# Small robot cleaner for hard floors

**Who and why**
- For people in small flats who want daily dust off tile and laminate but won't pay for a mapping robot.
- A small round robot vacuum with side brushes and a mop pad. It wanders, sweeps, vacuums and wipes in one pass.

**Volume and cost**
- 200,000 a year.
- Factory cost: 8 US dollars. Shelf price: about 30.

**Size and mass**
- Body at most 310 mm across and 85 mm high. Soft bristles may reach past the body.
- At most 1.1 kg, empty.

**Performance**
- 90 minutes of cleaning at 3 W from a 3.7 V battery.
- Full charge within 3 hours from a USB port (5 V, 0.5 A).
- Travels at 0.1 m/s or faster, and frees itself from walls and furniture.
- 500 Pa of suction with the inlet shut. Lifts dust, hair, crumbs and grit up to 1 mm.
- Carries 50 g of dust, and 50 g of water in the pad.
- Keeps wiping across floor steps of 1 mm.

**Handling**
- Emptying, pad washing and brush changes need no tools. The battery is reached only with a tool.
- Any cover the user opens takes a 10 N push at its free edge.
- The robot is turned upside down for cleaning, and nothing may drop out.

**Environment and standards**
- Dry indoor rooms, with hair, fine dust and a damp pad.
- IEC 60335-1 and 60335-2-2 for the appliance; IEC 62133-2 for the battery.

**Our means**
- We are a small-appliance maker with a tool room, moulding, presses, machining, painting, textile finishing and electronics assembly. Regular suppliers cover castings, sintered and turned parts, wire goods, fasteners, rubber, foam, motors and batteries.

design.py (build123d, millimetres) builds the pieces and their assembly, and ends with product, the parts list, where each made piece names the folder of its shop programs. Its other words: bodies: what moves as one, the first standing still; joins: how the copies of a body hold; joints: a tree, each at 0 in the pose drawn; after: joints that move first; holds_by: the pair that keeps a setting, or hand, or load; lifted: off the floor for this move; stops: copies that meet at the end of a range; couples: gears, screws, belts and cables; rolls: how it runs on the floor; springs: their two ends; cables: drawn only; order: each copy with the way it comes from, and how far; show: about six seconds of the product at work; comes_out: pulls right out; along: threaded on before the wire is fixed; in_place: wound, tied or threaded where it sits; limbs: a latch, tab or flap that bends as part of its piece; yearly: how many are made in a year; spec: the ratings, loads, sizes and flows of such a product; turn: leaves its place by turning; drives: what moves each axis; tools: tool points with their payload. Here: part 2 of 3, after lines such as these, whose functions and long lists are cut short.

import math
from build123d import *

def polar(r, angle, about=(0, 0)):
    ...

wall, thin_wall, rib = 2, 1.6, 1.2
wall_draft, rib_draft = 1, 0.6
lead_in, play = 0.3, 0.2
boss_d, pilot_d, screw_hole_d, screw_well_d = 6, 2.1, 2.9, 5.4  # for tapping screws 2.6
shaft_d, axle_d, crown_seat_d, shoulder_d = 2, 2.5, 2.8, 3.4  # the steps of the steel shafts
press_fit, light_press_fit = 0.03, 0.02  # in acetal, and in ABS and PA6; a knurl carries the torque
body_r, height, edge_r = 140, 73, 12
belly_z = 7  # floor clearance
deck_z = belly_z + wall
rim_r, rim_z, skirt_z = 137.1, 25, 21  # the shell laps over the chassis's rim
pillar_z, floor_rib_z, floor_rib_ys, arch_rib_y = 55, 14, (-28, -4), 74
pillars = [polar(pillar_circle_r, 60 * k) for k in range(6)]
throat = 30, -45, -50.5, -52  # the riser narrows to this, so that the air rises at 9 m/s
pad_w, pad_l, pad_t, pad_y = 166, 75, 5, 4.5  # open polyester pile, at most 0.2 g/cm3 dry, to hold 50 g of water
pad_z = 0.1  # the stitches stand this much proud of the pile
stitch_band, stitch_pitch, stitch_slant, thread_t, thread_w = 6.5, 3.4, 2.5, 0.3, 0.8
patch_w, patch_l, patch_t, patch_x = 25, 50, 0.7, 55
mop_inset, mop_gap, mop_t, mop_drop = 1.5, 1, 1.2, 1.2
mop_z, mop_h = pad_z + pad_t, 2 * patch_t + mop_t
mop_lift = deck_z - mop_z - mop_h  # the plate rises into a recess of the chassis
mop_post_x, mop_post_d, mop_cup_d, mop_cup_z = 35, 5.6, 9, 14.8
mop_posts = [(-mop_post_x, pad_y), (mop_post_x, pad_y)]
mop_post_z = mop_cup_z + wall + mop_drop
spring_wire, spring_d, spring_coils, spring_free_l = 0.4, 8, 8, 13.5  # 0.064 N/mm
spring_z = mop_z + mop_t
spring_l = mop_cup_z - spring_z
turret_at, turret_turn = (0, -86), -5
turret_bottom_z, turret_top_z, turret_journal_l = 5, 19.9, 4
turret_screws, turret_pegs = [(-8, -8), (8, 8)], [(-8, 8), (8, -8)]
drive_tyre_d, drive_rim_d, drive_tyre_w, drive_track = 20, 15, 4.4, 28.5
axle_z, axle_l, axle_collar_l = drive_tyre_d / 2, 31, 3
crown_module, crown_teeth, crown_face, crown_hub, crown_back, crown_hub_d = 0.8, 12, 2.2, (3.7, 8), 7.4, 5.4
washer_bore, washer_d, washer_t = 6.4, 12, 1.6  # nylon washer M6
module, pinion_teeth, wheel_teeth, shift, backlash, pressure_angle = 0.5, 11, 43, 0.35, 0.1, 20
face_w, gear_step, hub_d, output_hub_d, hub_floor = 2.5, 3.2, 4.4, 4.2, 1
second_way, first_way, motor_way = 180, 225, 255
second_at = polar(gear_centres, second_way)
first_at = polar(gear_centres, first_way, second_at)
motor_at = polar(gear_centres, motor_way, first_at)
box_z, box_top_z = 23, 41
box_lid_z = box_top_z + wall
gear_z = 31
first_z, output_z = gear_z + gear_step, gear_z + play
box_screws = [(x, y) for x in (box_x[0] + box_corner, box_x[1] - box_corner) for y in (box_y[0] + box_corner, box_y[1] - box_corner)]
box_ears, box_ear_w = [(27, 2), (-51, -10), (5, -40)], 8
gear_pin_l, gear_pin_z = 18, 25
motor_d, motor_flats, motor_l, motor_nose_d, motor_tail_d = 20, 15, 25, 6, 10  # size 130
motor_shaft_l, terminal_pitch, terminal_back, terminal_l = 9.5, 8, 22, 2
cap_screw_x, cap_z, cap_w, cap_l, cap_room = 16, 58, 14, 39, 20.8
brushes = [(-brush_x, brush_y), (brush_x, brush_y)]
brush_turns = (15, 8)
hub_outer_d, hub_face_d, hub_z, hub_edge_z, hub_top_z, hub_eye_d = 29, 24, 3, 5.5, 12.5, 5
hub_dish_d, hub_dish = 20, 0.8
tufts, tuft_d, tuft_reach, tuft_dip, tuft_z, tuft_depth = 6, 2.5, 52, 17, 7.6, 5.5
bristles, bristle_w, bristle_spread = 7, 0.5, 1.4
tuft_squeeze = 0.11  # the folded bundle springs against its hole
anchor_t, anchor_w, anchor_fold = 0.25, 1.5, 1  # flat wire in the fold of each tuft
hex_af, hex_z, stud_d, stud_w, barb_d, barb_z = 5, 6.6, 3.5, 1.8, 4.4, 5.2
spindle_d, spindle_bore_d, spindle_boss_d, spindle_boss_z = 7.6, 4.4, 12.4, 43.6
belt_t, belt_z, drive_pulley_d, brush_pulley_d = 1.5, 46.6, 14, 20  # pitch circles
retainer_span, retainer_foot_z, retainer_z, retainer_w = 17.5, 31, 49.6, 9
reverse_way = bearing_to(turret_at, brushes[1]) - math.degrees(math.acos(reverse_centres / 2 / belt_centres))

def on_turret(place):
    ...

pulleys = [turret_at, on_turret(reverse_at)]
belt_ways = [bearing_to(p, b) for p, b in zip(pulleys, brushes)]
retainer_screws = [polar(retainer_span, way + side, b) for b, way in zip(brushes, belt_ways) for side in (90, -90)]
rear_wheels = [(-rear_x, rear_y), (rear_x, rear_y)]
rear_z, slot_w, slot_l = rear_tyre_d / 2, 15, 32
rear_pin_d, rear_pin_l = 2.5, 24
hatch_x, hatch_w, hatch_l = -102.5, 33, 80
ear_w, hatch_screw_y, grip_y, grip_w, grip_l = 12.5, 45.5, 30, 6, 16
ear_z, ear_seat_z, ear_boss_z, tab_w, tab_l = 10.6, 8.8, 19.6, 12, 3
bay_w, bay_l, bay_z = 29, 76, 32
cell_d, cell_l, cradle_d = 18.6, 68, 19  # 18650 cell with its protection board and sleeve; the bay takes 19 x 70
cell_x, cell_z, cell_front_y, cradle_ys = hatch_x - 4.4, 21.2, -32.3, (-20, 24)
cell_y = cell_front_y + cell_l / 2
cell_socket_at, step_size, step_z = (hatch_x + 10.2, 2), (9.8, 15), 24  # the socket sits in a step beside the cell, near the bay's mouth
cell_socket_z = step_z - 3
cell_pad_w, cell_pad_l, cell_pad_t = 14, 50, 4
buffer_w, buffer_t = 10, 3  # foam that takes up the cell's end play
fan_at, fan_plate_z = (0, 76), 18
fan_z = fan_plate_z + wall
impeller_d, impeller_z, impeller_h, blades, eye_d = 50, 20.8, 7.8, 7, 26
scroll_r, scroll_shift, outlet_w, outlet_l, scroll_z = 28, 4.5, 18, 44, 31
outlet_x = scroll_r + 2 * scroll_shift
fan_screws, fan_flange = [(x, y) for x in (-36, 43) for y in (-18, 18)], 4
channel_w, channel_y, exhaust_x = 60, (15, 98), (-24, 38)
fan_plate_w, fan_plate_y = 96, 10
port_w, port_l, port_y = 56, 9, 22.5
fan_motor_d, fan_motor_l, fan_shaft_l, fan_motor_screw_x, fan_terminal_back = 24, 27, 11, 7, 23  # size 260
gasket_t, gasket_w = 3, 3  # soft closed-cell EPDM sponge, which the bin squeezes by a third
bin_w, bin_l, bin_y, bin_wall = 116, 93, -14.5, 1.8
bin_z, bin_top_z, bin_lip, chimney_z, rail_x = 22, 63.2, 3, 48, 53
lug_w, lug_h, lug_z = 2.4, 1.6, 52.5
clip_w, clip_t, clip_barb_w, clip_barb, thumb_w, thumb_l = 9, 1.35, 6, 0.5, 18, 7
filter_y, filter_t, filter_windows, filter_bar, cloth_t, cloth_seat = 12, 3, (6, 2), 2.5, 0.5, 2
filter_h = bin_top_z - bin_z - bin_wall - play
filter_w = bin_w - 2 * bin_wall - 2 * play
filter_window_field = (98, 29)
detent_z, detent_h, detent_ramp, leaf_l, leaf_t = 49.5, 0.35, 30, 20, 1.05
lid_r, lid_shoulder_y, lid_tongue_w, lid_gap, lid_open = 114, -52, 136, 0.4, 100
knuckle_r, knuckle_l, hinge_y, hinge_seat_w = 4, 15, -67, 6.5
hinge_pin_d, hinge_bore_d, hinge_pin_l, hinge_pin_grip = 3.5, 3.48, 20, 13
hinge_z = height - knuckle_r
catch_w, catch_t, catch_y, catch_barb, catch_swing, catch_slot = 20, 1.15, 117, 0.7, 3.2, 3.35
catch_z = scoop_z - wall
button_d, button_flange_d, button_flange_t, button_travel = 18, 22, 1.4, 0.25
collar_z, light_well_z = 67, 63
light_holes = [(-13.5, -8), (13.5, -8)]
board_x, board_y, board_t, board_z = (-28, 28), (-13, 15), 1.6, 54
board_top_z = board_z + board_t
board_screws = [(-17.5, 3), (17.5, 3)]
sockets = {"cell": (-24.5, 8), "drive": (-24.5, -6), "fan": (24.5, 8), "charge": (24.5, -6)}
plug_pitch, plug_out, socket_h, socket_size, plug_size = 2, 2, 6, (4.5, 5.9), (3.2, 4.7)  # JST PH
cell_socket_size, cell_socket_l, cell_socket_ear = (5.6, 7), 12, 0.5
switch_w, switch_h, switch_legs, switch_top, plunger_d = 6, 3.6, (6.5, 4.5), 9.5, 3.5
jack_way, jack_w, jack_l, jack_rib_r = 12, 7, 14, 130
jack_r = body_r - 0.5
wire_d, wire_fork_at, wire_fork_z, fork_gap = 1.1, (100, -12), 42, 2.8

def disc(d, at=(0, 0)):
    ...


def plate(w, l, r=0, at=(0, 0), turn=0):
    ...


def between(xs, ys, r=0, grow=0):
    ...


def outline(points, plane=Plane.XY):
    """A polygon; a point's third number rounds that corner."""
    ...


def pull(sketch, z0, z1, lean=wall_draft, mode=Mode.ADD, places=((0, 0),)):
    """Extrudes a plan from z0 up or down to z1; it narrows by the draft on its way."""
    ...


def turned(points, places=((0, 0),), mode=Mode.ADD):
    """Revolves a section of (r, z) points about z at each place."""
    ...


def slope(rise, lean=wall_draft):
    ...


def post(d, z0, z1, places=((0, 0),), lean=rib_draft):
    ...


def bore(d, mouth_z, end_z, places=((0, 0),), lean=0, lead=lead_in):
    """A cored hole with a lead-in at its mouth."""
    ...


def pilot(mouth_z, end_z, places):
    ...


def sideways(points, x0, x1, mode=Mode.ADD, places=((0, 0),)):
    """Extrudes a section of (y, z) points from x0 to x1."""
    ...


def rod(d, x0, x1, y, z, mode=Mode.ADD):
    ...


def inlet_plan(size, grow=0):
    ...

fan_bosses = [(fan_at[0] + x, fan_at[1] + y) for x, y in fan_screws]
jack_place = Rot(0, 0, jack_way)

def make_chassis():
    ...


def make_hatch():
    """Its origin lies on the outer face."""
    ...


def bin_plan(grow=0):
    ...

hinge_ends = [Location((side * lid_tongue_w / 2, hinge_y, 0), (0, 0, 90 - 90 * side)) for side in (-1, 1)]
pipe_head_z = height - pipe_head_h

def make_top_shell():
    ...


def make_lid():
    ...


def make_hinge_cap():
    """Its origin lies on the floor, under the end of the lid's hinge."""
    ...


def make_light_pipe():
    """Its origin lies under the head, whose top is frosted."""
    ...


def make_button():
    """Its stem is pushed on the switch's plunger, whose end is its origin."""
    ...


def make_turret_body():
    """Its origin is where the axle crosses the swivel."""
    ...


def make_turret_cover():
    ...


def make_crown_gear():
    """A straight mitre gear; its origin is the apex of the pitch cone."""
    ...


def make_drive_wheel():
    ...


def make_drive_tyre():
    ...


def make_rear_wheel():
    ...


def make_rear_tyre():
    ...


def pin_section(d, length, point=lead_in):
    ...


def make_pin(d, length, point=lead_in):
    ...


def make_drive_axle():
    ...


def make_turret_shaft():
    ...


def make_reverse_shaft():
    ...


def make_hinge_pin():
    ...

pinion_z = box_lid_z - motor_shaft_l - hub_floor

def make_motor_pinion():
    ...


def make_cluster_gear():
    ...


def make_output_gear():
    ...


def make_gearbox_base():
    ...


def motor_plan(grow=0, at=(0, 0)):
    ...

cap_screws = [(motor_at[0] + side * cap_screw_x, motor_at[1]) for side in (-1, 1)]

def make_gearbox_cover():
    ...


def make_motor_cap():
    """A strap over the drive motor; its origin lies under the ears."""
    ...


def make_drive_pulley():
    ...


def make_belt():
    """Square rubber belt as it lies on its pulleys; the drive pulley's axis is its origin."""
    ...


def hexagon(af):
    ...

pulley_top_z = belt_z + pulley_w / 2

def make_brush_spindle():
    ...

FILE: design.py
def make_retainer():
    """A bridge over the brush pulley, with a journal pin below and a fork for the wires above."""
    legs, top = [(0, -retainer_span), (0, retainer_span)], retainer_z + wall
    with BuildPart() as part:
        pull(plate(retainer_w, 2 * retainer_span + retainer_w, retainer_w / 2 - 0.1), retainer_z, top)
        post(retainer_w - 0.4, retainer_z, retainer_foot_z, legs)
        pin_r = (spindle_bore_d - play) / 2
        turned([(0, retainer_z), (pin_r + 1.2, retainer_z), (pin_r + 1.2, pulley_top_z + play), (pin_r, pulley_top_z + play), (pin_r - 0.05, belt_z - 1),
                (pin_r - 0.05 - lead_in, belt_z - 1.4), (0, belt_z - 1.4)])
        post(2.4, top, top + 8, [(0, side * (fork_gap / 2 + 1.2)) for side in (-1, 1)])
        bore(1.8, top, belt_z - 0.2, lean=rib_draft, lead=0)
        bore(screw_well_d + 0.4, top, retainer_foot_z + wall, legs, rib_draft)
        bore(screw_hole_d, retainer_foot_z + wall, retainer_foot_z, legs, lead=0)
    return part.part


tuft_mouth = Vector(hub_outer_d / 2, 0, tuft_z)
tuft_way = Vector(math.cos(math.radians(tuft_dip)), 0, -math.sin(math.radians(tuft_dip)))


def tuft_root(d, out):
    with BuildPart() as root:
        with BuildSketch(Plane(tuft_mouth - tuft_way * tuft_depth, z_dir=tuft_way)):
            Circle(d / 2)
        extrude(amount=tuft_depth + out)
    return root.part


def anchor_wire(length, mode=Mode.ADD):
    with BuildPart() as wire:
        with BuildSketch(Plane(tuft_mouth - tuft_way * (tuft_depth - anchor_fold), x_dir=(0, 1, 0), z_dir=tuft_way)):
            Rectangle(length, anchor_t)
        extrude(amount=anchor_w)
    add(wire.part, mode=mode)


def make_tuft_anchor():
    with BuildPart() as part:
        anchor_wire(tuft_d + 2 * press_fit)
    return part.part


def make_brush_hub(drilled=True):
    r, floor_z = hub_outer_d / 2, hub_z + wall
    with BuildPart() as part:
        face = [(0, hub_z + hub_dish), (hub_dish_d / 3, hub_z + hub_dish, 20), (hub_dish_d / 2, hub_z), (hub_face_d / 2, hub_z, 2), (r - 0.15, hub_edge_z, 0.8)]
        turned([*face, (r, hub_top_z), (r - wall, hub_top_z), (r - wall - 0.1, hub_edge_z + 1), (hub_face_d / 2 - 1, floor_z), (4.8, floor_z + hub_dish), (4.6, hub_top_z), (0, hub_top_z)])
        # Six tuft bosses
        pull(plate(6.4, 4.2, at=(r - 4.2, 0)), floor_z - 0.2, hub_top_z - 0.6, rib_draft, places=[Rot(0, 0, 360 * k / tufts) for k in range(tufts)])
        pull(hexagon(hex_af + 0.25), hub_top_z, hex_z - 0.1, rib_draft, Mode.SUBTRACT)
        bore(stud_d + play, hex_z - 0.1, barb_z)
        bore(hub_eye_d, hub_z, barb_z, lean=5)
        if drilled:
            with PolarLocations(0, tufts):
                add(tuft_root(tuft_d, 2), mode=Mode.SUBTRACT)
    return part.part


def make_tuft():
    """A bundle of nylon filament as the floor bends it; its origin lies on the floor under the hub."""
    start_r, tip_t = tuft_mouth.X + 0.8, 0.6
    knee_r = tuft_mouth.X + (tuft_z - tip_t / 2) / math.tan(math.radians(tuft_dip))
    start_z = tuft_z - slope(start_r - tuft_mouth.X, tuft_dip)
    side = [(start_r, start_z - 0.9), (knee_r - 1, 0, 40), (tuft_reach + 1, 0), (tuft_reach + 1, tip_t), (knee_r + 1, tip_t, 40), (start_r, start_z + 0.9)]
    with BuildSketch() as fan:
        for k in range(bristles):
            Rectangle(tuft_reach - k * 3 % 4 * 0.5, bristle_w, (k - bristles // 2) * bristle_spread, (Align.MIN, Align.CENTER))
    with BuildPart() as part:
        extrude(outline(side, Plane.XZ), tuft_reach, both=True)
        pull(fan.sketch, -1, hub_top_z, 0, Mode.INTERSECT)
        add(tuft_root(tuft_d + tuft_squeeze, 2.5))
        anchor_wire(2 * tuft_d, Mode.SUBTRACT)
    return part.part


# Fan
def scroll_plan(grow=0):
    small, x1, x0, end = scroll_r + grow, outlet_x + grow, outlet_x - outlet_w - grow, outlet_l + grow
    tongue = (x0, math.sqrt(small ** 2 - x0 ** 2))
    with BuildSketch() as s:
        with BuildLine():
            ThreePointArc(tongue, (0, small), (-small, 0))
            ThreePointArc((-small, 0), (scroll_shift, -small - scroll_shift), (x1, 0))
            Polyline((x1, 0), (x1, end), (x0, end), tongue)
        make_face()
        fillet(s.vertices().group_by(Axis.Y)[-1], 3 + grow)
    return s.sketch


def make_fan_seat():
    top = scroll_z + wall
    xs, ys = zip(*fan_screws)
    with BuildPart() as part:
        pull(scroll_plan(wall), fan_z, top)
        pull(between((min(xs), max(xs)), (min(ys), max(ys)), 0.5, fan_flange), fan_z, fan_z + wall)
        pull(scroll_plan(), fan_z, scroll_z, mode=Mode.SUBTRACT)
        post(fan_motor_d + 2 * wall, top, top + 4)
        bore(fan_motor_d + 2 * play, top + 4, top, lean=wall_draft)
        bore(motor_nose_d + 0.1, top, scroll_z)
        bore(2.3, scroll_z, top, [(0, -fan_motor_screw_x), (0, fan_motor_screw_x)], lead=0)
        bore(screw_hole_d, fan_z + wall, fan_z, fan_screws, lead=0)
    return part.part


def make_fan_cover():
    """The plate that closes the scroll from below and the floor channels from above."""
    port_x, port_ys = (outlet_x - outlet_w + 0.5, outlet_x - 0.5), (channel_y[1] + 3 - fan_at[1], outlet_l - 0.5)
    with BuildSketch() as plan:
        add(disc(2 * (rim_r - wall - 0.5), (-fan_at[0], -fan_at[1])))
        add(between((-fan_plate_w / 2, fan_plate_w / 2), (fan_plate_y - fan_at[1], body_r), 5), mode=Mode.INTERSECT)
    with BuildPart() as part:
        pull(plan.sketch, fan_plate_z, fan_z)
        # Two lips locate it in the suction channel
        pull(plate(rib, 60), fan_plate_z, fan_plate_z - 2, 8, places=[(side * (channel_w - rib - play) / 2, sum(channel_y) / 2 - fan_at[1]) for side in (-1, 1)])
        bore(eye_d, fan_plate_z, fan_z, lead=1)
        pull(plate(port_w, port_l, 2, (0, port_y - fan_at[1])), fan_plate_z, fan_z, mode=Mode.SUBTRACT)
        pull(between(port_x, port_ys, 2.5), fan_plate_z, fan_z, mode=Mode.SUBTRACT)
        bore(screw_hole_d, fan_plate_z, fan_z, fan_screws, lead=0)
    return part.part


def make_impeller():
    """Backward-curved blades hang from a disc; it turns anticlockwise, seen from above."""
    disc_z, r0, r1 = impeller_h - thin_wall, eye_d / 2 - 2, impeller_d / 2 - 1
    shaft_end_z = scroll_z + wall - fan_shaft_l - impeller_z
    with BuildSketch() as blade:
        with BuildLine():
            ThreePointArc(polar(r0, 0), polar((r0 + r1) / 2, -26), polar(r1, -44))
            offset(amount=rib / 2 + 0.05)
        make_face()
    with BuildPart() as part:
        post(impeller_d, disc_z, impeller_h)
        post(6, disc_z, shaft_end_z - hub_floor, lean=3)
        pull(blade.sketch, disc_z, 0, 1.2, places=[Rot(0, 0, 360 * k / blades) for k in range(blades)])
        bore(shaft_d - light_press_fit, impeller_h, shaft_end_z)  # it bottoms on the shaft's end
    return part.part


def make_inlet_gasket():
    with BuildPart() as part:
        pull(inlet_plan(throat, gasket_w + 0.1), 0, gasket_t, 0)
        pull(inlet_plan(throat), 0, gasket_t, 0, Mode.SUBTRACT)
    return part.part


def make_outlet_gasket():
    with BuildPart() as part:
        pull(plate(port_w + 2 * gasket_w + 0.2, port_l + 2 * gasket_w + 0.2, 2 + gasket_w), 0, gasket_t, 0)
        pull(plate(port_w, port_l, 2), 0, gasket_t, 0, Mode.SUBTRACT)
    return part.part


# Bin
guide_t = 2.2
guide_y, guide_z = (filter_t + play + guide_t) / 2, bin_top_z - bin_lip - 0.1
bin_sides = [Location((0, bin_y, 0), (0, 0, turn)) for turn in (-90, 90)]
lug_face = bin_w / 2 + lug_h
lug_tip = lug_face - slope(bin_top_z - lug_z, rib_draft)
clip_face = lug_face + play


def detent(z, grow=0):
    """The section of the bump on the filter's edge, and of its dimple in the bin's side wall."""
    x = bin_w / 2 - bin_wall - slope(bin_top_z - detent_z) + detent_h + grow
    crest, ramp = 0.3 + grow, 0.8 / math.tan(math.radians(detent_ramp))
    return [(x - 0.8, z - crest - ramp), (x, z - crest), (x, z + crest), (x - 0.8, z + crest + ramp)]


def make_bin():
    floor_z = bin_z + bin_wall
    with BuildPart() as guides:
        for y in (filter_y - guide_y, filter_y + guide_y):
            pull(plate(bin_w, guide_t, at=(0, y)), floor_z - 0.5, guide_z, rib_draft)
        pull(plate(bin_w - 2 * bin_wall - 6, 20, at=(0, filter_y)), bin_top_z, floor_z + 2.5, mode=Mode.SUBTRACT)
        pull(bin_plan(-bin_wall / 2), bin_top_z, bin_z, mode=Mode.INTERSECT)
    with BuildPart() as part:
        pull(bin_plan(), bin_top_z, bin_z)
        pull(bin_plan(-bin_wall), bin_top_z, floor_z, mode=Mode.SUBTRACT)
        add(guides.part)
        # A lug for each clip of the cover, and a dimple for each bump of the filter
        root = bin_w / 2 - 1
        sideways([(root, bin_top_z), (lug_face, bin_top_z), (lug_tip, lug_z), (root, lug_z - lug_tip + root)], -lug_w / 2, lug_w / 2, places=bin_sides)
        sideways(detent(detent_z, 0.02), -filter_t / 2 - play, filter_t / 2 + play, Mode.SUBTRACT, [Pos(0, filter_y - bin_y) * side for side in bin_sides])
        # The chimney keeps the dust from falling back out
        pull(inlet_plan(throat, thin_wall), floor_z, chimney_z, rib_draft)
        pull(inlet_plan(throat), bin_z, chimney_z, rib_draft, Mode.SUBTRACT)
        pull(plate(port_w, port_l, 2, (0, port_y)), bin_z, floor_z, mode=Mode.SUBTRACT)
    return part.part


def make_bin_cover():
    top, lip, lip_end_z = bin_top_z + bin_wall, -bin_wall - 0.1, bin_top_z - bin_lip
    slot = filter_t + 1
    with BuildPart() as part:
        pull(bin_plan(lip), bin_top_z, lip_end_z, 3)
        pull(bin_plan(lip - 1.4), lip_end_z, bin_top_z, 3, Mode.SUBTRACT)
        # This rib continues the bin's rear guides, so that suction seats the filter on all four sides
        pull(plate(bin_w + 2 * lip - 1.4, thin_wall, at=(0, filter_y + (slot + thin_wall) / 2 - 0.3)), bin_top_z, lip_end_z, 3)
        pull(plate(bin_w, slot, at=(0, filter_y)), lip_end_z, bin_top_z, 1, Mode.SUBTRACT)
        pull(bin_plan(), bin_top_z, top)
        # Two clips hook under the bin's lugs and let go at about 4 N each; their tabs lift the bin out, and open it under a thumb
        tip, barb_top_z = lug_tip - clip_barb, lug_z - clip_barb - 0.05
        end_z = barb_top_z - 2.6
        pull(plate(thumb_w, 2 * thumb_l, 3, (0, bin_w / 2)), bin_top_z, top, places=bin_sides)
        pull(plate(clip_w, clip_t, at=(0, clip_face + clip_t / 2)), bin_top_z, end_z, rib_draft, places=bin_sides)
        barb = [(clip_face, bin_top_z), (lug_tip + 0.15, lug_z + 0.1), (tip, barb_top_z), (tip, barb_top_z - 0.3), (clip_face + 0.3, end_z), (clip_face + 0.3, bin_top_z)]
        sideways(barb, -clip_barb_w / 2, clip_barb_w / 2, places=bin_sides)
        pull(between((-clip_barb_w / 2, clip_barb_w / 2), (bin_w / 2, clip_face)), bin_top_z, top, -wall_draft, Mode.SUBTRACT, bin_sides)
    return part.part


def make_filter_frame():
    """It lies flat: x across the bin, y up it, z against the air's way."""
    w, h = filter_w / 2, filter_h / 2
    low = w - slope(filter_h)
    pitch = [(size + filter_bar) / n for size, n in zip(filter_window_field, filter_windows)]
    with BuildPart() as part:
        pull(outline([(-low, -h, 1), (low, -h, 1), (w, h, 0.5), (-w, h, 0.5)]), 0, filter_t)
        pull(plate(filter_window_field[0] + 5.4, filter_window_field[1] + 5.4, 1), filter_t, cloth_seat, mode=Mode.SUBTRACT)
        pull(plate(pitch[0] - filter_bar, pitch[1] - filter_bar, 1), 0, filter_t, mode=Mode.SUBTRACT, places=GridLocations(*pitch, *filter_windows).local_locations)
        # A slot behind each bump leaves a leaf that springs; the bin's guides cover the slots
        y = detent_z - bin_z - bin_wall - h
        for side in (-1, 1):
            pull(outline([(side * u, v) for u, v in detent(y)]), 0, filter_t, 0)
            pull(plate(1, leaf_l, 0.4, (side * (w - slope(h - y) - leaf_t - 0.5), y), -side * wall_draft), 0, filter_t, 0, Mode.SUBTRACT)
    return part.part


def make_filter_cloth():
    with BuildPart() as part:
        pull(plate(filter_window_field[0] + 5, filter_window_field[1] + 5, 1), 0, cloth_t, 0)
    return part.part


# Pad
def make_mop_pad():
    with BuildPart() as part:
        pull(plate(pad_w - 2 * thread_t, pad_l - 2 * thread_t, 0.6), 0, pad_t, 0)
    return part.part


def make_overlock():
    """The thread that binds the pad's edge, as one band of slanting stitches."""
    with BuildSketch() as gaps:
        for turn, along, out, clear in ((0, pad_w, pad_l, 1), (90, pad_l, pad_w, stitch_band)):
            count, w = int((along - 2 * clear - stitch_slant) / stitch_pitch), (stitch_pitch - thread_w) / 2
            y0, y1, lean = out / 2 - stitch_band + thread_w, out / 2 - thread_w, stitch_slant / 2
            gap = outline([(-w - lean, y0), (w - lean, y0), (w + lean, y1), (lean - w, y1)])
            with PolarLocations(0, 2, turn):
                with GridLocations(stitch_pitch, 0, count, 1):
                    add(gap)
    with BuildPart() as part:
        pull(plate(pad_w, pad_l, 0.9), -pad_z, pad_t + pad_z, 0)
        pull(plate(pad_w - 2 * thread_t, pad_l - 2 * thread_t, 0.6), 0, pad_t, 0, Mode.SUBTRACT)
        pull(plate(pad_w - 2 * stitch_band, pad_l - 2 * stitch_band), -1, pad_t + 1, 0, Mode.SUBTRACT)
        pull(plate(pad_w - 2 * thread_w, pad_l - 2 * thread_w), 0, pad_t + 1, 0, Mode.SUBTRACT)  # on the back they sink into the cloth
        pull(gaps.sketch, -1, pad_t + 1, 0, Mode.SUBTRACT)
    return part.part


def make_patch():
    with BuildPart() as part:
        pull(plate(patch_w, patch_l, 1), 0, patch_t, 0)
    return part.part


def make_mop_plate():
    """It backs the whole pad, with the tapes sunk in its face; its origin is the middle of that face."""
    w, l, top = pad_w - 2 * mop_inset, pad_l - 2 * mop_inset, mop_post_z - mop_z
    pockets, posts = [(-patch_x, 0), (patch_x, 0)], [(-mop_post_x, 0), (mop_post_x, 0)]
    with BuildPart() as part:
        pull(plate(w, l, 3), 0, mop_h)
        pull(plate(w - 2 * mop_t, l - 2 * mop_t, 3 - mop_t), mop_h, mop_t, mode=Mode.SUBTRACT)
        pull(plate(patch_w + 1 + 2 * mop_t, patch_l + 1 + 2 * mop_t, 1 + mop_t), mop_t, mop_h, places=pockets)
        pull(plate(patch_w + 1, patch_l + 1, 1), 0, 2 * patch_t, mode=Mode.SUBTRACT, places=pockets)
        tip_r = mop_post_d / 2 - slope(top - mop_t, 0.5)
        turned([(0, mop_t), (mop_post_d / 2, mop_t), (tip_r, top - lead_in), (tip_r - lead_in, top), (0, top)], posts)
        pilot(top, mop_t + 1, posts)
    return part.part


def make_mop_spring():
    with BuildPart() as part:
        post(spring_d, 0, spring_l, lean=0)
        bore(spring_d - 2 * spring_wire, 0, spring_l, lead=0)
    return part.part


# Electrics
def make_cell_pad():
    with BuildPart() as part:
        pull(plate(cell_pad_w, cell_pad_l, 2), 0, cell_pad_t, 0)
    return part.part


def make_cell_buffer():
    with BuildPart() as part:
        pull(plate(buffer_w, buffer_w, 2), 0, buffer_t, 0)
    return part.part


socket_pins = [(x, y + side * plug_pitch / 2) for x, y in sockets.values() for side in (-1, 1)]
switch_pins = [(sx * switch_legs[0] / 2, sy * switch_legs[1] / 2) for sx in (-1, 1) for sy in (-1, 1)]
board_corner, board_hole_d = 2, 3


def make_board():
    with BuildPart() as part:
        pull(between(board_x, board_y, board_corner), 0, board_t, 0)
        bore(board_hole_d, board_t, 0, board_screws, lead=0)
        bore(0.75, board_t, 0, socket_pins, lead=0)
        bore(1.1, board_t, 0, switch_pins, lead=0)
    return part.part


def plug_pocket(mouth_z, end_z):
    pull(plate(*plug_size), mouth_z, end_z, 0, Mode.SUBTRACT)
    pull(plate(1.4, 1.6, at=(plug_size[0] / 2, 0)), mouth_z, end_z, 0, Mode.SUBTRACT)  # keyway


def make_socket():
    with BuildPart() as part:
        pull(plate(*socket_size), 0, socket_h, 0)
        plug_pocket(socket_h, 1.5)
        post(0.6, 0, -3.4, [(0, -plug_pitch / 2), (0, plug_pitch / 2)], 0)
    return part.part


def make_cell_socket():
    """Its origin is the middle of its mouth; the flange bears under the bay's step, and two sprung ears over it."""
    under, over, x = cell_socket_z - step_z, cell_socket_z - step_z - wall - 0.1, cell_socket_size[1] / 2
    with BuildPart() as part:
        pull(plate(*cell_socket_size), 0, over, 0)
        pull(plate(cell_socket_size[0], cell_socket_size[1] - 2.6), over, -cell_socket_l, 0)
        pull(plate(cell_socket_size[0] + 2, cell_socket_size[1] + 2), under, under + 1, 0)
        for side in (-1, 1):
            ear = [(x - 1.3, -cell_socket_l), (x - 0.3, -cell_socket_l), (x + cell_socket_ear, over - 0.05), (x - 0.1, over - 0.05), (x - 0.8, 1 - cell_socket_l), (x - 1.3, 1 - cell_socket_l)]
            sideways([(side * y, z) for y, z in ear], -1.5, 1.5)
        plug_pocket(0, 1.5 - socket_h)
    return part.part


def make_plug():
    """Its origin lies in the socket's mouth."""
    with BuildPart() as part:
        pull(plate(plug_size[0] + 0.02, plug_size[1] + 0.02), 0, 1.5 - socket_h, 0)
        pull(plate(1.1, 1.4, at=(plug_size[0] / 2, 0)), 0, 1.7 - socket_h, 0)  # key
        pull(plate(socket_size[0] - 0.3, socket_size[1] - 0.1), 0, plug_out, 0)
    return part.part


def make_switch():
    with BuildPart() as part:
        pull(plate(switch_w, switch_w), 0, switch_h, 0)
        post(0.8, 1.5, -3.3, switch_pins, 0)
        bore(plunger_d + 0.1, switch_h, 1 - button_travel, lead=0)
    return part.part


def make_switch_plunger():
    with BuildPart() as part:
        post(plunger_d, 1, switch_top, lean=0)
    return part.part


def make_jack():
    """Barrel socket 3.5 x 1.35 along +x, with two flanges that straddle a rib; its origin is under its mouth."""
    with BuildPart() as part:
        pull(between((-jack_l, 0), (-jack_w / 2, jack_w / 2)), 0, jack_w, 0)
        pull(plate(1.2, jack_w + 4), 0, jack_w, 0, places=[(jack_rib_r - jack_r + side * (wall / 2 + 0.7), 0) for side in (-1, 1)])
        rod(3.8, -9, 0, 0, jack_w / 2, Mode.SUBTRACT)
        rod(1.3, -9.5, -1, 0, jack_w / 2)
        pull(plate(terminal_l, 0.4), jack_w / 2 - 1, jack_w / 2 + 1, 0, places=[(-jack_l - terminal_l / 2, side * 2) for side in (-1, 1)])
    return part.part


def make_cell():
    r = cell_d / 2
    with BuildPart() as part:
        turned([(0, 0), (r, 0, 0.6), (r, cell_l, 0.6), (0, cell_l)])
    return part.part


def make_drive_motor():
    """Size 130; the shaft points along +z from the face at z = 0."""
    with BuildPart() as part:
        pull(motor_plan(), 0, -motor_l, 0)
        post(motor_nose_d, 0, 1.6, lean=0)
        post(motor_tail_d, -motor_l, -motor_l - 2, lean=0)
        pull(plate(1.5, terminal_l), -terminal_back - 0.2, -terminal_back + 0.2, 0, places=[(side * terminal_pitch / 2, (motor_flats + terminal_l) / 2) for side in (-1, 1)])
        bore(shaft_d + 0.06, 1.6, -motor_l - 1, lead=0)
    return part.part


def make_fan_motor():
    """Size 260, with two M2 holes in its face."""
    with BuildPart() as part:
        turned([(0, 0), (fan_motor_d / 2, 0, 0.8), (fan_motor_d / 2, -fan_motor_l, 0.5), (0, -fan_motor_l)])
        post(motor_nose_d, 0, 1.6, lean=0)
        post(motor_tail_d, -fan_motor_l, -fan_motor_l - 2, lean=0)
        pull(plate(terminal_l + 2, 1.5), -fan_terminal_back - 0.2, -fan_terminal_back + 0.2, 0, places=[(-fan_motor_d / 2, side * terminal_pitch / 2) for side in (-1, 1)])
        bore(shaft_d + 0.06, 1.6, -fan_motor_l - 1, lead=0)
        bore(2, 0, -4, [(0, -fan_motor_screw_x), (0, fan_motor_screw_x)], lead=0)
    return part.part


def make_rotor(back, out):
    with BuildPart() as part:
        turned([(r, z - back) for r, z in pin_section(shaft_d, back + out, 0.2)])
    return part.part


def make_washer():
    with BuildPart() as part:
        post(washer_d, 0, washer_t, lean=0)
        bore(washer_bore, washer_t, 0, lead=0)
    return part.part


def make_screw(d, length, head_d, head_h, point):
    r = head_d / 2
    with BuildPart() as part:
        turned([(0, -length), (max(d / 2 - point / 2, d / 10), -length), (d / 2, point - length), (d / 2, 0), (r, 0), (r, 0.55 * head_h), (0.67 * r, head_h), (0, head_h)])
        for turn in (0, 90):
            pull(plate(0.55 * head_d, 0.14 * head_d, turn=turn), head_h, 0.4 * head_h, 8, Mode.SUBTRACT)
    return part.part


# Places in the product
def at(place, z=0, turn=0):
    return Location((*place, z), (0, 0, turn))


def meshing(turn, teeth, way, mate_teeth):
    """The turn of a gear that meshes with one that stands at that turn, and lies that way from it."""
    return way + 180 + 180 / mate_teeth - (turn - way) * teeth / mate_teeth


upside_down, along_x = Rot(0, 180, 0), Rot(0, 90, 0)
in_turret = at(turret_at, axle_z, turret_turn)
second_turn = meshing(0, wheel_teeth, second_way, pinion_teeth)
first_turn = meshing(second_turn, wheel_teeth, first_way, pinion_teeth)
pinion_turn = meshing(first_turn, wheel_teeth, motor_way, pinion_teeth)
reverse_turn = meshing(0, wheel_teeth, reverse_way, wheel_teeth)
drive_motor_place = at(on_turret(motor_at), box_lid_z, 180) * upside_down
fan_motor_place = at(fan_at, scroll_z + wall) * upside_down
brush_places = [at(b, 0, turn) for b, turn in zip(brushes, brush_turns)]
drive_wheel_places = [in_turret * Rot(0, 0, turn) * Pos(drive_track / 2, 0, 0) * along_x for turn in (180, 0)]
rear_wheel_places = [at(p, rear_z) * along_x for p in rear_wheels]
filter_place = Location((0, filter_y + filter_t / 2, bin_z + bin_wall + filter_h / 2), (90, 0, 0))
cell_socket_place = at(cell_socket_at, cell_socket_z) * upside_down
socket_places = [at(on_turret(p), board_top_z, 180 * (p[0] > 0)) for p in sockets.values()]
jack_mouth = jack_place * Pos(jack_r, 0, rim_z)

if __name__ == "__main__":
    crown_gear, cluster_gear, output_gear = make_crown_gear(), make_cluster_gear(), make_output_gear()
    drive_wheel, drive_tyre, rear_wheel, rear_tyre = make_drive_wheel(), make_drive_tyre(), make_rear_wheel(), make_rear_tyre()
    drive_pulley, belt, spindle, retainer = make_drive_pulley(), make_belt(), make_brush_spindle(), make_retainer()
    hub, tuft, patch, socket, plug = make_brush_hub(), make_tuft(), make_patch(), make_socket(), make_plug()
    gear_pin, wheel_pin, hinge_pin = make_pin(shaft_d, gear_pin_l, 0.2), make_pin(rear_pin_d, rear_pin_l), make_hinge_pin()
    hinge_cap, light_pipe, anchor, mop_spring = make_hinge_cap(), make_light_pipe(), make_tuft_anchor(), make_mop_spring()
    mop_screw = make_screw(2.6, 8, 8, 1.8, 2.08)
    screw, long_screw = make_screw(2.6, 8, 4.9, 2.16, 2.08), make_screw(2.6, 10, 4.9, 2.16, 2.08)
    turret_screw, motor_screw = make_screw(2.2, 9.5, 4.2, 1.83, 1.76), make_screw(2, 4, 4, 1.6, 0.24)
    assembly = Compound(children=[
        Location() * make_chassis(),  # Chassis-1
        Location() * make_top_shell(),  # Top shell-1
        Location() * make_lid(),  # Lid-1
        *[Location((side * (lid_tongue_w / 2 - hinge_pin_grip), hinge_y, hinge_z), (0, side * 90, 0)) * hinge_pin for side in (-1, 1)],  # Hinge pin
        *[end * hinge_cap for end in hinge_ends],  # Hinge cap
        *[at(on_turret(p), pipe_head_z) * light_pipe for p in light_holes],  # Light pipe
        at(turret_at, board_top_z + switch_top) * make_button(),  # Button-1
        at((hatch_x, 0), belly_z) * make_hatch(),  # Hatch-1
        at((cell_x, cell_y), deck_z) * make_cell_pad(),  # Cell pad-1
        Location((cell_x, cell_front_y, cell_z), (-90, 0, 0)) * make_cell(),  # Cell-1
        Location((cell_x, bay_l / 2 - slope(cell_z - deck_z), cell_z), (90 + wall_draft, 0, 0)) * make_cell_buffer(),  # Cell buffer-1
        in_turret * make_turret_body(),  # Turret body-1
        in_turret * make_turret_cover(),  # Turret cover-1
        *[in_turret * at(p, turret_bottom_z - axle_z) * upside_down * turret_screw for p in turret_screws],  # Turret screw
        at(turret_at, turret_top_z) * make_washer(),  # Thrust washer-1
        in_turret * along_x * Pos(0, 0, -axle_l / 2) * make_drive_axle(),  # Drive axle-1
        in_turret * crown_gear,  # Crown gear-1
        in_turret * Rot(0, -90, 0) * Rot(0, 0, 180 / crown_teeth) * crown_gear,  # Crown gear-2
        *[place * drive_wheel for place in drive_wheel_places],  # Drive wheel
        *[place * drive_tyre for place in drive_wheel_places],  # Drive tyre
        at(turret_at) * make_turret_shaft(),  # Turret shaft-1
        at(pulleys[1]) * make_reverse_shaft(),  # Reverse shaft-1
        at(turret_at) * make_gearbox_base(),  # Gearbox base-1
        at(turret_at) * make_gearbox_cover(),  # Gearbox cover-1
        *[at(on_turret(p), gear_pin_z) * gear_pin for p in (first_at, second_at)],  # Gear pin
        at(on_turret(first_at), first_z, first_turn) * cluster_gear,  # Cluster gear-1
        at(on_turret(second_at), gear_z, second_turn) * cluster_gear,  # Cluster gear-2
        at(turret_at, output_z) * output_gear,  # Output gear-1
        at(pulleys[1], output_z, reverse_turn) * output_gear,  # Output gear-2
        at(on_turret(motor_at), pinion_z, pinion_turn) * make_motor_pinion(),  # Motor pinion-1
        drive_motor_place * make_drive_motor(),  # Drive motor-1
        drive_motor_place * make_rotor(motor_l + 0.8, motor_shaft_l),  # Drive motor shaft-1
        at(on_turret(motor_at), cap_z) * make_motor_cap(),  # Motor cap-1
        *[at(p, belt_z) * drive_pulley for p in pulleys],  # Drive pulley
        *[at(p, belt_z, way) * belt for p, way in zip(pulleys, belt_ways)],  # Belt
        *[place * spindle for place in brush_places],  # Brush spindle
        *[at(b, 0, way) * retainer for b, way in zip(brushes, belt_ways)],  # Retainer
        *[place * hub for place in brush_places],  # Brush hub
        *[place * Rot(0, 0, 360 * k / tufts) * tuft for place in brush_places for k in range(tufts)],  # Tuft
        *[place * Rot(0, 0, 360 * k / tufts) * anchor for place in brush_places for k in range(tufts)],  # Tuft anchor
        *[place * rear_wheel for place in rear_wheel_places],  # Rear wheel
        *[place * rear_tyre for place in rear_wheel_places],  # Rear tyre
        *[place * Pos(0, 0, -rear_pin_l / 2) * wheel_pin for place in rear_wheel_places],  # Wheel pin
        at(fan_at) * make_fan_cover(),  # Fan cover-1
        at(fan_at) * make_fan_seat(),  # Fan seat-1
        at(fan_at, impeller_z) * make_impeller(),  # Impeller-1
        fan_motor_place * make_fan_motor(),  # Fan motor-1
        fan_motor_place * make_rotor(fan_motor_l + 0.8, fan_shaft_l),  # Fan motor shaft-1
        *[fan_motor_place * Pos(0, side * fan_motor_screw_x, wall) * motor_screw for side in (-1, 1)],  # Motor screw
        Pos(0, 0, fan_z) * make_inlet_gasket(),  # Inlet gasket-1
        Pos(0, port_y, fan_z) * make_outlet_gasket(),  # Outlet gasket-1
        Location() * make_bin(),  # Bin-1
        Location() * make_bin_cover(),  # Bin cover-1
        filter_place * make_filter_frame(),  # Filter frame-1
        filter_place * Pos(0, 0, cloth_seat) * make_filter_cloth(),  # Filter cloth-1
        Pos(0, pad_y, pad_z) * make_mop_pad(),  # Mop pad-1
        Pos(0, pad_y, pad_z) * make_overlock(),  # Overlock thread-1
        *[Pos(side * patch_x, pad_y, mop_z + patch_t) * patch for side in (-1, 1)],  # Hook patch
        *[Pos(side * patch_x, pad_y, mop_z) * patch for side in (-1, 1)],  # Loop patch
        Pos(0, pad_y, mop_z) * make_mop_plate(),  # Mop plate-1
        *[at(p, spring_z) * mop_spring for p in mop_posts],  # Mop spring
        *[at(p, mop_post_z) * mop_screw for p in mop_posts],  # Mop screw
        at(turret_at, board_z) * make_board(),  # Board-1
        at(turret_at, board_top_z) * make_switch(),  # Switch-1

        at(turret_at, board_top_z) * make_switch_plunger(),  # Switch plunger-1
        *[place * socket for place in socket_places],  # Socket
        *[place * Pos(0, 0, socket_h) * plug for place in socket_places],  # Plug
        cell_socket_place * make_cell_socket(),  # Cell socket-1
        cell_socket_place * plug,  # Plug-5
        jack_mouth * make_jack(),  # Charge jack-1
        *[at(p, pillar_z - wall) * upside_down * screw for p in pillars],  # Shell screw
        at((hatch_x, hatch_screw_y), ear_seat_z) * upside_down * screw,  # Hatch screw-1
        *[at(on_turret(p), box_lid_z) * screw for p in box_screws],  # Gearbox screw
        *[at(on_turret(p), box_z + wall) * screw for p in box_ears],  # Mount screw
        *[at(on_turret(p), cap_z + wall) * screw for p in cap_screws],  # Cap screw
        *[at(p, retainer_foot_z + wall) * screw for p in retainer_screws],  # Retainer screw
        *[at(on_turret(p), board_top_z) * screw for p in board_screws],  # Board screw
        *[at(p, fan_z + wall) * long_screw for p in fan_bosses],  # Fan screw
    ])


def copies(name, first, last=None):
    return [f"{name}-{k}" for k in (range(first, last + 1) if last else range(1, first + 1))]


def made(name, material, finish, **more):
    return {name: {"folder": name.lower().replace(" ", "_"), "material": material, "finish": finish, **more}}


def bought(name, sold_as, finish=None, material=None, grams=None, **more):
    known = {"finish": finish, "material": material, "grams": grams}
    return {name: {"bought": sold_as, **{k: v for k, v in known.items() if v}, **more}}


def hinge(name, place, axis, on="frame", **more):
    return {"name": name, "type": "hinge", "on": on, "moves": name, "at": list(place), "axis": list(axis), **more}


def put(names, way, travel):
    return {"put": [names] if isinstance(names, str) else names, "from": list(way), "travel": travel}


def leads(start, route, end, lift=0):
    """A red and a black wire side by side. start, end: (two points, direction); route: (x, y, z, heading, climb)."""
    wires = []
    for k, (side, colour) in enumerate(((-1, "red plastic"), (1, "black plastic"))):
        middle = [["frame", [*polar(0.6 * side, heading + 90, (x, y)), z + lift], [*polar(1, heading), climb]] for x, y, z, heading, climb in route]
        wires.append({"d": wire_d, "finish": colour, "through": [["frame", list(start[0][k]), list(start[1])], *middle, ["frame", list(end[0][k]), list(end[1])]]})
    return wires


def into_plug(name, first=1):
    x, y = on_turret(sockets[name])
    return [(x, y + side * plug_pitch / 2, board_top_z + socket_h + plug_out) for side in (first, -first)], DOWN


UP, DOWN = (0, 0, 1), (0, 0, -1)
BLACK, WHITE, GREY, ACETAL = "black plastic", "#eeeae0 plastic", "#6f6660 plastic", "acetal (POM)"
axle_way = (*polar(1, turret_turn), 0)
axle_back = tuple(-v for v in axle_way)
stage = wheel_teeth / pinion_teeth
drive_motor_name = "brushed DC motor, size 130, 3.7 V 1.3 W, 7500 rpm, knurled shaft"
fan_motor_name = "brushed DC motor, size 260, 3.7 V 2 W, 11000 rpm, knurled shaft"
switch_name, patch_name = "tactile switch 6 x 6 x 9.5, spring return, 50 mA", "low-profile hook-and-loop tape 25 x 50, hook side self-adhesive"
fork_z = retainer_z + wall + 1.9
arch_over_z = board_top_z + socket_h + plug_out + 4.5
right_run = [(*wire_fork_at, wire_fork_z, -90, 0), (103, -48, fork_z - 3.5, -90, 0.2), (*brushes[1], fork_z, belt_ways[1] + 180, 0)]
cell_lead_z, over_belt_z = 14, fork_z + 5
motor_x, motor_y = on_turret(motor_at)
tag_y, tag_z = motor_y - motor_flats / 2 - terminal_l, box_lid_z + terminal_back


def cell_poles(z):
    """Plus and minus, on either side of the bay's connector."""
    return [(cell_socket_at[0], cell_socket_at[1] + side * plug_pitch / 2, z) for side in (-1, 1)]


hatch_swing = 10

product = {
    "name": "Round robot vacuum with side brushes and mop pad",
    "yearly": 200000,
    "pieces": {
        **made("Chassis", "ABS", BLACK), **made("Top shell", "ABS", BLACK), **made("Lid", "ABS", BLACK), **made("Hatch", "ABS", BLACK),
        **made("Button", "ABS", "#9a9da2 plastic"), **made("Hinge cap", "ABS", BLACK), **made("Light pipe", "PC", "clear"),
        **made("Mop plate", "ABS", BLACK), **made("Mop spring", "stainless steel 304", "stainless steel"),
        **made("Turret body", ACETAL, BLACK), **made("Turret cover", ACETAL, BLACK),
        **made("Drive axle", "cold-heading steel C10C", "nickel"), **made("Turret shaft", "cold-heading steel C10C", "nickel"),
        **made("Reverse shaft", "cold-heading steel C10C", "nickel"), **made("Hinge pin", "bolt steel 23MnB4", "nickel"),
        **made("Crown gear", ACETAL, WHITE), **made("Drive wheel", ACETAL, "#55565c plastic"), **made("Drive tyre", "TPE", "#4a4b52 plastic"),
        **made("Gearbox base", "PA6", GREY), **made("Gearbox cover", "PA6", GREY), **made("Motor cap", "ABS", GREY),
        **made("Motor pinion", "PA6", WHITE), **made("Cluster gear", ACETAL, WHITE), **made("Output gear", ACETAL, WHITE),
        **made("Drive pulley", ACETAL, WHITE), **made("Brush spindle", ACETAL, BLACK), **made("Retainer", "PA6", GREY), **made("Brush hub", "PP", BLACK),
        **made("Rear wheel", ACETAL, BLACK), **made("Rear tyre", "TPE", "#3c3d42 plastic"),
        **made("Fan seat", "ABS", GREY), **made("Fan cover", "ABS", BLACK), **made("Impeller", "ABS", WHITE),
        **made("Bin", "ABS", "clear"), **made("Bin cover", "ABS", "clear"),
        **made("Filter frame", "PP", "#e8a520 plastic"), **made("Filter cloth", "fabric", "white fabric"),
        **made("Inlet gasket", "foam", "black foam"), **made("Outlet gasket", "foam", "black foam"), **made("Cell pad", "foam", "black foam"),
        **made("Cell buffer", "foam", "black foam"),
        **made("Mop pad", "fabric", "#04a2cf fabric"), **made("Board", "FR4", "green"),
        **bought("Overlock thread", "polyester overlock thread, tex 40", "#c9eef7 fabric", "fabric", 0.6),
        **bought("Hook patch", patch_name, "black fabric", "fabric", 0.7), **bought("Loop patch", patch_name, "black fabric", "fabric", 0.5),
        **bought("Tuft", "nylon 6 brush filament 0.15, cut bundle", BLACK, "PA6", 0.2, flexible=True),
        **bought("Tuft anchor", "flat tufting wire 0.25 x 1.5, brass, cut length", "brass", "brass", 0.01),
        **bought("Belt", "square rubber belt 1.5 x 204", "black rubber", "rubber", 0.6),
        **bought("Drive motor", drive_motor_name, "zinc steel", "steel", 16), **bought("Drive motor shaft", drive_motor_name, "steel", "steel", 0.9),
        **bought("Fan motor", fan_motor_name, "zinc steel", "steel", 28,
                 threads=[{"male": False, "d": 2, "pitch": 0.4, "from": [0, side * fan_motor_screw_x, 0], "to": [0, side * fan_motor_screw_x, -4]} for side in (-1, 1)]),
        **bought("Fan motor shaft", fan_motor_name, "steel", "steel", 1),
        **bought("Cell", "lithium-ion cell 18650, 3.7 V 1300 mAh, with protection board, sleeved, with leads", "#2f6fd0 plastic", "steel", 35),
        **bought("Switch", switch_name, BLACK, "PA6", 0.25), **bought("Switch plunger", switch_name, BLACK, "PA6", 0.1),
        **bought("Socket", "JST PH header B2B-PH-K, 2 A", WHITE, "PA6", 0.15), **bought("Plug", "JST PH housing PHR-2 with crimped contacts, 2 A", WHITE, "PA6", 0.15),
        **bought("Cell socket", "2-pin snap-in panel receptacle for PH 2.0 plugs, on leads, 2 A", WHITE, "PA6", 0.4),
        **bought("Charge jack", "DC barrel socket 3.5 x 1.35, slot mounting, 5 V 1 A", BLACK, "PA6", 1),
        **bought("Thrust washer", "NYLON M6"), **bought("Gear pin", f"ISO2338 {shaft_d}x{gear_pin_l}"),
        **bought("Wheel pin", f"ISO2338 {rear_pin_d}x{rear_pin_l}"),
        **bought("Turret screw", "TAPPING 2.2x9.5"), **bought("Fan screw", "TAPPING 2.6x10"), **bought("Motor screw", "ISO7045 M2x4"),  # M2 with a locking patch
        **bought("Mop screw", "washer-head tapping screw 2.6 x 8, head 8", "zinc steel", "steel", 0.8,
                 threads=[{"male": True, "d": 2.6, "pitch": -1, "from": [0, 0, 0], "to": [0, 0, -8]}]),
        **{f"{use} screw": {"bought": "TAPPING 2.6x8"} for use in ("Shell", "Hatch", "Gearbox", "Mount", "Cap", "Retainer", "Board")},
    },
    "bodies": {
        "frame": ["Chassis-1"],
        "turret": ["Turret body-1", "Turret cover-1", *copies("Turret screw", 2)],
        "drive axle": ["Drive axle-1", "Crown gear-2", *copies("Drive wheel", 2), *copies("Drive tyre", 2)],
        "turret shaft": ["Turret shaft-1", "Crown gear-1", "Output gear-1", "Drive pulley-1"],
        "reverse shaft": ["Reverse shaft-1", "Output gear-2", "Drive pulley-2"],
        "second gear": ["Cluster gear-2"],
        "first gear": ["Cluster gear-1"],
        "drive rotor": ["Drive motor shaft-1", "Motor pinion-1"],
        "left brush": ["Brush spindle-1", "Brush hub-1", *copies("Tuft", tufts), *copies("Tuft anchor", tufts)],
        "right brush": ["Brush spindle-2", "Brush hub-2", *copies("Tuft", tufts + 1, 2 * tufts), *copies("Tuft anchor", tufts + 1, 2 * tufts)],
        "impeller": ["Fan motor shaft-1", "Impeller-1"],
        "left wheel": ["Rear wheel-1", "Rear tyre-1"],
        "right wheel": ["Rear wheel-2", "Rear tyre-2"],
        "lid": ["Lid-1", *copies("Hinge pin", 2)],
        "bin": ["Bin-1", "Bin cover-1", "Filter frame-1", "Filter cloth-1"],
        "button": ["Button-1", "Switch plunger-1"],
        "mop": ["Mop plate-1", "Mop pad-1", "Overlock thread-1", *copies("Hook patch", 2), *copies("Loop patch", 2), *copies("Mop screw", 2)],
    },
    "joins": [
        *[[piece, "Drive axle-1", "press"] for piece in ("Crown gear-2", *copies("Drive wheel", 2))],
        *[[piece, "Turret shaft-1", "press"] for piece in ("Crown gear-1", "Output gear-1", "Drive pulley-1")],
        *[[piece, "Reverse shaft-1", "press"] for piece in ("Output gear-2", "Drive pulley-2")],
        ["Motor pinion-1", "Drive motor shaft-1", "press"], ["Impeller-1", "Fan motor shaft-1", "press"],
        *[[f"{kind} tyre-{k}", f"{kind} wheel-{k}", "press"] for kind in ("Drive", "Rear") for k in (1, 2)],  # stretched over a bead
        *[[pin, "Lid-1", "press"] for pin in copies("Hinge pin", 2)],
        *[[cap, "Top shell-1", "snap"] for cap in copies("Hinge cap", 2)], *[[pipe, "Top shell-1", "press"] for pipe in copies("Light pipe", 2)],
        *[[pin, "Gearbox base-1", "press"] for pin in copies("Gear pin", 2)],
        *[[pin, "Chassis-1", "snap"] for pin in copies("Wheel pin", 2)],
        *[[f"Brush hub-{k}", f"Brush spindle-{k}", "snap"] for k in (1, 2)],
        # Each tuft is folded round its anchor, and the tufting machine drives both into the hole
        *[[f"{piece}-{k + 1}", f"Brush hub-{k // tufts + 1}", "press"] for piece in ("Tuft", "Tuft anchor") for k in range(2 * tufts)],
        ["Inlet gasket-1", "Chassis-1", "glue"], ["Outlet gasket-1", "Fan cover-1", "glue"], ["Cell pad-1", "Hatch-1", "glue"], ["Cell buffer-1", "Chassis-1", "glue"],
        ["Filter cloth-1", "Filter frame-1", "weld"], ["Bin cover-1", "Bin-1", "snap"], ["Filter frame-1", "Bin-1", "snap"],
        *[[patch, "Mop plate-1", "glue"] for patch in copies("Hook patch", 2)],
        *[[piece, "Mop pad-1", "sew"] for piece in ("Overlock thread-1", *copies("Loop patch", 2))],
        *[[piece, "Board-1", "solder"] for piece in ("Switch-1", *copies("Socket", 4))],
        *[[f"Plug-{k}", f"Socket-{k}", "press"] for k in range(1, 5)], ["Plug-5", "Cell socket-1", "press"],  # held by their contacts and a friction lock
        ["Cell socket-1", "Chassis-1", "snap"],
        ["Button-1", "Switch plunger-1", "press"],
    ],
    "joints": [
        # The turret is a differential: what the wheels don't roll off, it swivels.
        hinge("turret shaft", (*turret_at, box_top_z), UP),
        hinge("turret", (*turret_at, gear_z - 3), UP, "turret shaft"),
        hinge("drive axle", (*turret_at, axle_z), axle_way, "turret"),
        hinge("reverse shaft", (*pulleys[1], box_top_z), UP),
        hinge("second gear", (*on_turret(second_at), first_z), UP),
        hinge("first gear", (*on_turret(first_at), first_z + gear_step), UP),
        hinge("drive rotor", (*on_turret(motor_at), box_lid_z), UP),
        hinge("left brush", (*brushes[0], retainer_foot_z), UP),
        hinge("right brush", (*brushes[1], retainer_foot_z), UP),
        hinge("impeller", (*fan_at, scroll_z + wall), UP),
        hinge("left wheel", (*rear_wheels[0], rear_z), (1, 0, 0)),
        hinge("right wheel", (*rear_wheels[1], rear_z), (1, 0, 0)),
        hinge("lid", (0, hinge_y, hinge_z), (1, 0, 0), range=[0, lid_open], after={"catch": catch_swing}, holds_by=["Lid-1", "Top shell-1"]),
        # The bin is lifted out by hand; in use the shut lid holds it down on its gaskets
        {"name": "bin", "type": "slide", "on": "frame", "moves": "bin", "at": [0, bin_y, bin_z], "axis": UP, "range": [0, 55], "comes_out": True, "holds_by": "hand",
         "after": {"catch": catch_swing, "lid": lid_open}},
        # The floor holds the pad up against its springs
        {"name": "mop", "type": "slide", "on": "frame", "moves": "mop", "at": [0, pad_y, mop_cup_z], "axis": UP, "range": [-mop_drop, mop_lift], "holds_by": "load", "lifted": True},
        # The switch's own spring returns the button
        {"name": "button", "type": "slide", "on": "frame", "moves": "button", "at": [*turret_at, collar_z], "axis": DOWN, "range": [0, button_travel], "holds_by": ["Switch plunger-1", "Switch-1"]},
    ],
    "limbs": [{"name": "catch", "of": "Lid-1", "box": [[-catch_w, catch_y - 3, catch_z - 5], [catch_w, catch_y + 2, hinge_z - 0.5]],
               "at": [0, catch_y - catch_t / 2, hinge_z], "axis": [-1, 0, 0], "range": [0, catch_swing]}],
    "springs": [{"copy": f"Mop spring-{k + 1}", "from": ["mop", [*p, spring_z]], "to": ["frame", [*p, mop_cup_z]]} for k, p in enumerate(mop_posts)],
    "stops": [{"joint": "bin", "at": 0, "between": ["Bin-1", "Inlet gasket-1"]},
              {"joint": "mop", "at": -mop_drop, "between": ["Mop screw-1", "Chassis-1"]}, {"joint": "mop", "at": mop_lift, "between": ["Mop plate-1", "Chassis-1"]},
              {"joint": "lid", "at": 0, "between": ["Lid-1", "Top shell-1"]}, {"joint": "lid", "at": lid_open, "between": ["Lid-1", "Top shell-1"]},
              {"joint": "button", "at": button_travel, "between": ["Switch plunger-1", "Switch-1"]}],
    "couples": [
        {"follows": "turret", "drive": "drive axle", "ratio": -1, "between": ["Crown gear-1", "Crown gear-2"]},
        {"follows": "second gear", "drive": "turret shaft", "ratio": -stage, "between": ["Cluster gear-2", "Output gear-1"]},
        {"follows": "first gear", "drive": "second gear", "ratio": -stage, "between": ["Cluster gear-1", "Cluster gear-2"]},
        {"follows": "drive rotor", "drive": "first gear", "ratio": -stage, "between": ["Motor pinion-1", "Cluster gear-1"]},
        {"follows": "reverse shaft", "drive": "turret shaft", "ratio": -1, "between": ["Output gear-2", "Output gear-1"]},
        {"follows": "left brush", "drive": "turret shaft", "between": ["Brush spindle-1", "Drive pulley-1"], "belt": "Belt-1"},
        {"follows": "right brush", "drive": "reverse shaft", "between": ["Brush spindle-2", "Drive pulley-2"], "belt": "Belt-2"},
    ],
    "rolls": {"along": [0, -1, 0], "driven_by": "drive axle",
              "wheels": [["drive axle", *copies("Drive tyre", 2)], ["left wheel", "Rear tyre-1"], ["right wheel", "Rear tyre-2"]]},
    # The drive motor gives 0.9 mNm at 7500 rpm and 4 mNm stalled; through 59.7 to 1 at 75 % that is 40 mNm.
    # Travel at 0.15 m/s takes 18 mNm, and swivelling at a wall 36. The fan motor gives 1 mNm at 11000 rpm, which is 1.6 l/s through the throat.
    "drives": [
        {"joint": "turret shaft", "by": ["Drive motor-1", "Drive motor shaft-1"], "rated": 0.04, "peak": 0.17, "speed": 750},
        {"joint": "impeller", "by": ["Fan motor-1", "Fan motor shaft-1"], "rated": 0.001, "peak": 0.005, "speed": 66000},
    ],
    "tools": [{"on": "Bin-1", "at": [0, bin_y, bin_z + 10], "payload_kg": 0.05}, {"on": "Mop pad-1", "at": [0, pad_y, pad_z], "payload_kg": 0.05}],
    # Rails: VBUS, 5 V 0.5 A from the charge jack to the charger; VBAT, 3.7 V 0.8 A from the protected cell, through a 2 A resettable fuse and the board's cut-off.
    # Drive motor: Q1 and the drive socket, 0.2 A in travel, 0.35 A at a wall, stalled 1.3 A. Fan motor: Q2 and the fan socket, 0.55 A.
    # Each has a flyback diode; wires are 26 AWG, plugs 2 A.
    # The controller ramps the motors up within 1.9 A, and stops both at the button, the charger, a low cell or a stall
    # There are no brakes, encoders or floor sensors.
    "cables": [
        # The cell's lead lies beside it, clear of the hatch, and is long enough to be plugged in with the cell outside the bay
        *leads(([(cell_x + side, cell_front_y, cell_lead_z) for side in (0, 2)], (0, -1, 0)),
               [(cell_x + 8, cell_front_y - 4, cell_lead_z, 0, 0), (cell_socket_at[0], cell_front_y + 2, cell_lead_z, 90, 0), (cell_socket_at[0], cell_socket_at[1] - 6, cell_lead_z, 90, 0)],
               (cell_poles(cell_socket_z - plug_out), UP)),
        *leads((cell_poles(cell_socket_z + cell_socket_l), UP),
               [(cell_socket_at[0] - 2, -8, 42, -105, 0.1), (hatch_x, -46, fork_z, -90, 0), (*brushes[0], fork_z, belt_ways[0] + 180, 0), (-55, -78, over_belt_z, 0, 0.4),
                (-30, -78, arch_over_z, 0, 0)], into_plug("cell", -1)),
        # The drive motor's tags face away from the board, and its lead of 75 loops round the cap
        *leads(([(motor_x + side * terminal_pitch / 2, tag_y, tag_z) for side in (-1, 1)], (0, -1, 0)),
               [(motor_x - 11, tag_y - 5, tag_z - 1, 180, 0), (motor_x - 23, motor_y, tag_z - 1, 90, 0), (motor_x - 14, -92, arch_over_z - 1, 15, 0.1), (-30, -92, arch_over_z, 0, 0)],
               into_plug("drive", -1)),
        *leads(([(fan_motor_d / 2 + terminal_l, fan_at[1] + side * terminal_pitch / 2, scroll_z + wall + fan_terminal_back) for side in (-1, 1)], (1, 0, 0)),
               [(45, 74, 52, -10, -0.15), (92, 35, 44, -65, -0.05), *right_run, (55, -79, over_belt_z, 180, 0.4), (30, -78, arch_over_z, 180, 0)], into_plug("fan"), 1.3),
        *leads(([tuple((jack_mouth * Pos(-jack_l - terminal_l, side * 2, jack_w / 2)).position) for side in (1, -1)], (*polar(1, jack_way + 180), 0)),
               [(104, 12, 36, -112, 0.4), *right_run, (55, -87, over_belt_z, 200, 0.4), (30, -92, arch_over_z, 180, 0)], into_plug("charge")),
    ],
    "order": [
        {"group": "axle", "steps": [{"put": ["Drive axle-1"]}, put("Crown gear-2", axle_back, 16),
                                    *[step for k, way in ((1, axle_back), (2, axle_way)) for step in (put(f"Drive wheel-{k}", way, 8), put(f"Drive tyre-{k}", way, 8))]]},
        {"group": "shaft", "steps": [{"put": ["Turret shaft-1"]}, put("Crown gear-1", DOWN, 8)]},
        {"group": "turret", "steps": [{"put": ["Turret body-1"]}, put("@shaft", DOWN, 42), put("Thrust washer-1", UP, 32)]},
        {"group": "reverse", "steps": [{"put": ["Reverse shaft-1"]}, put("Output gear-2", UP, 22)]},
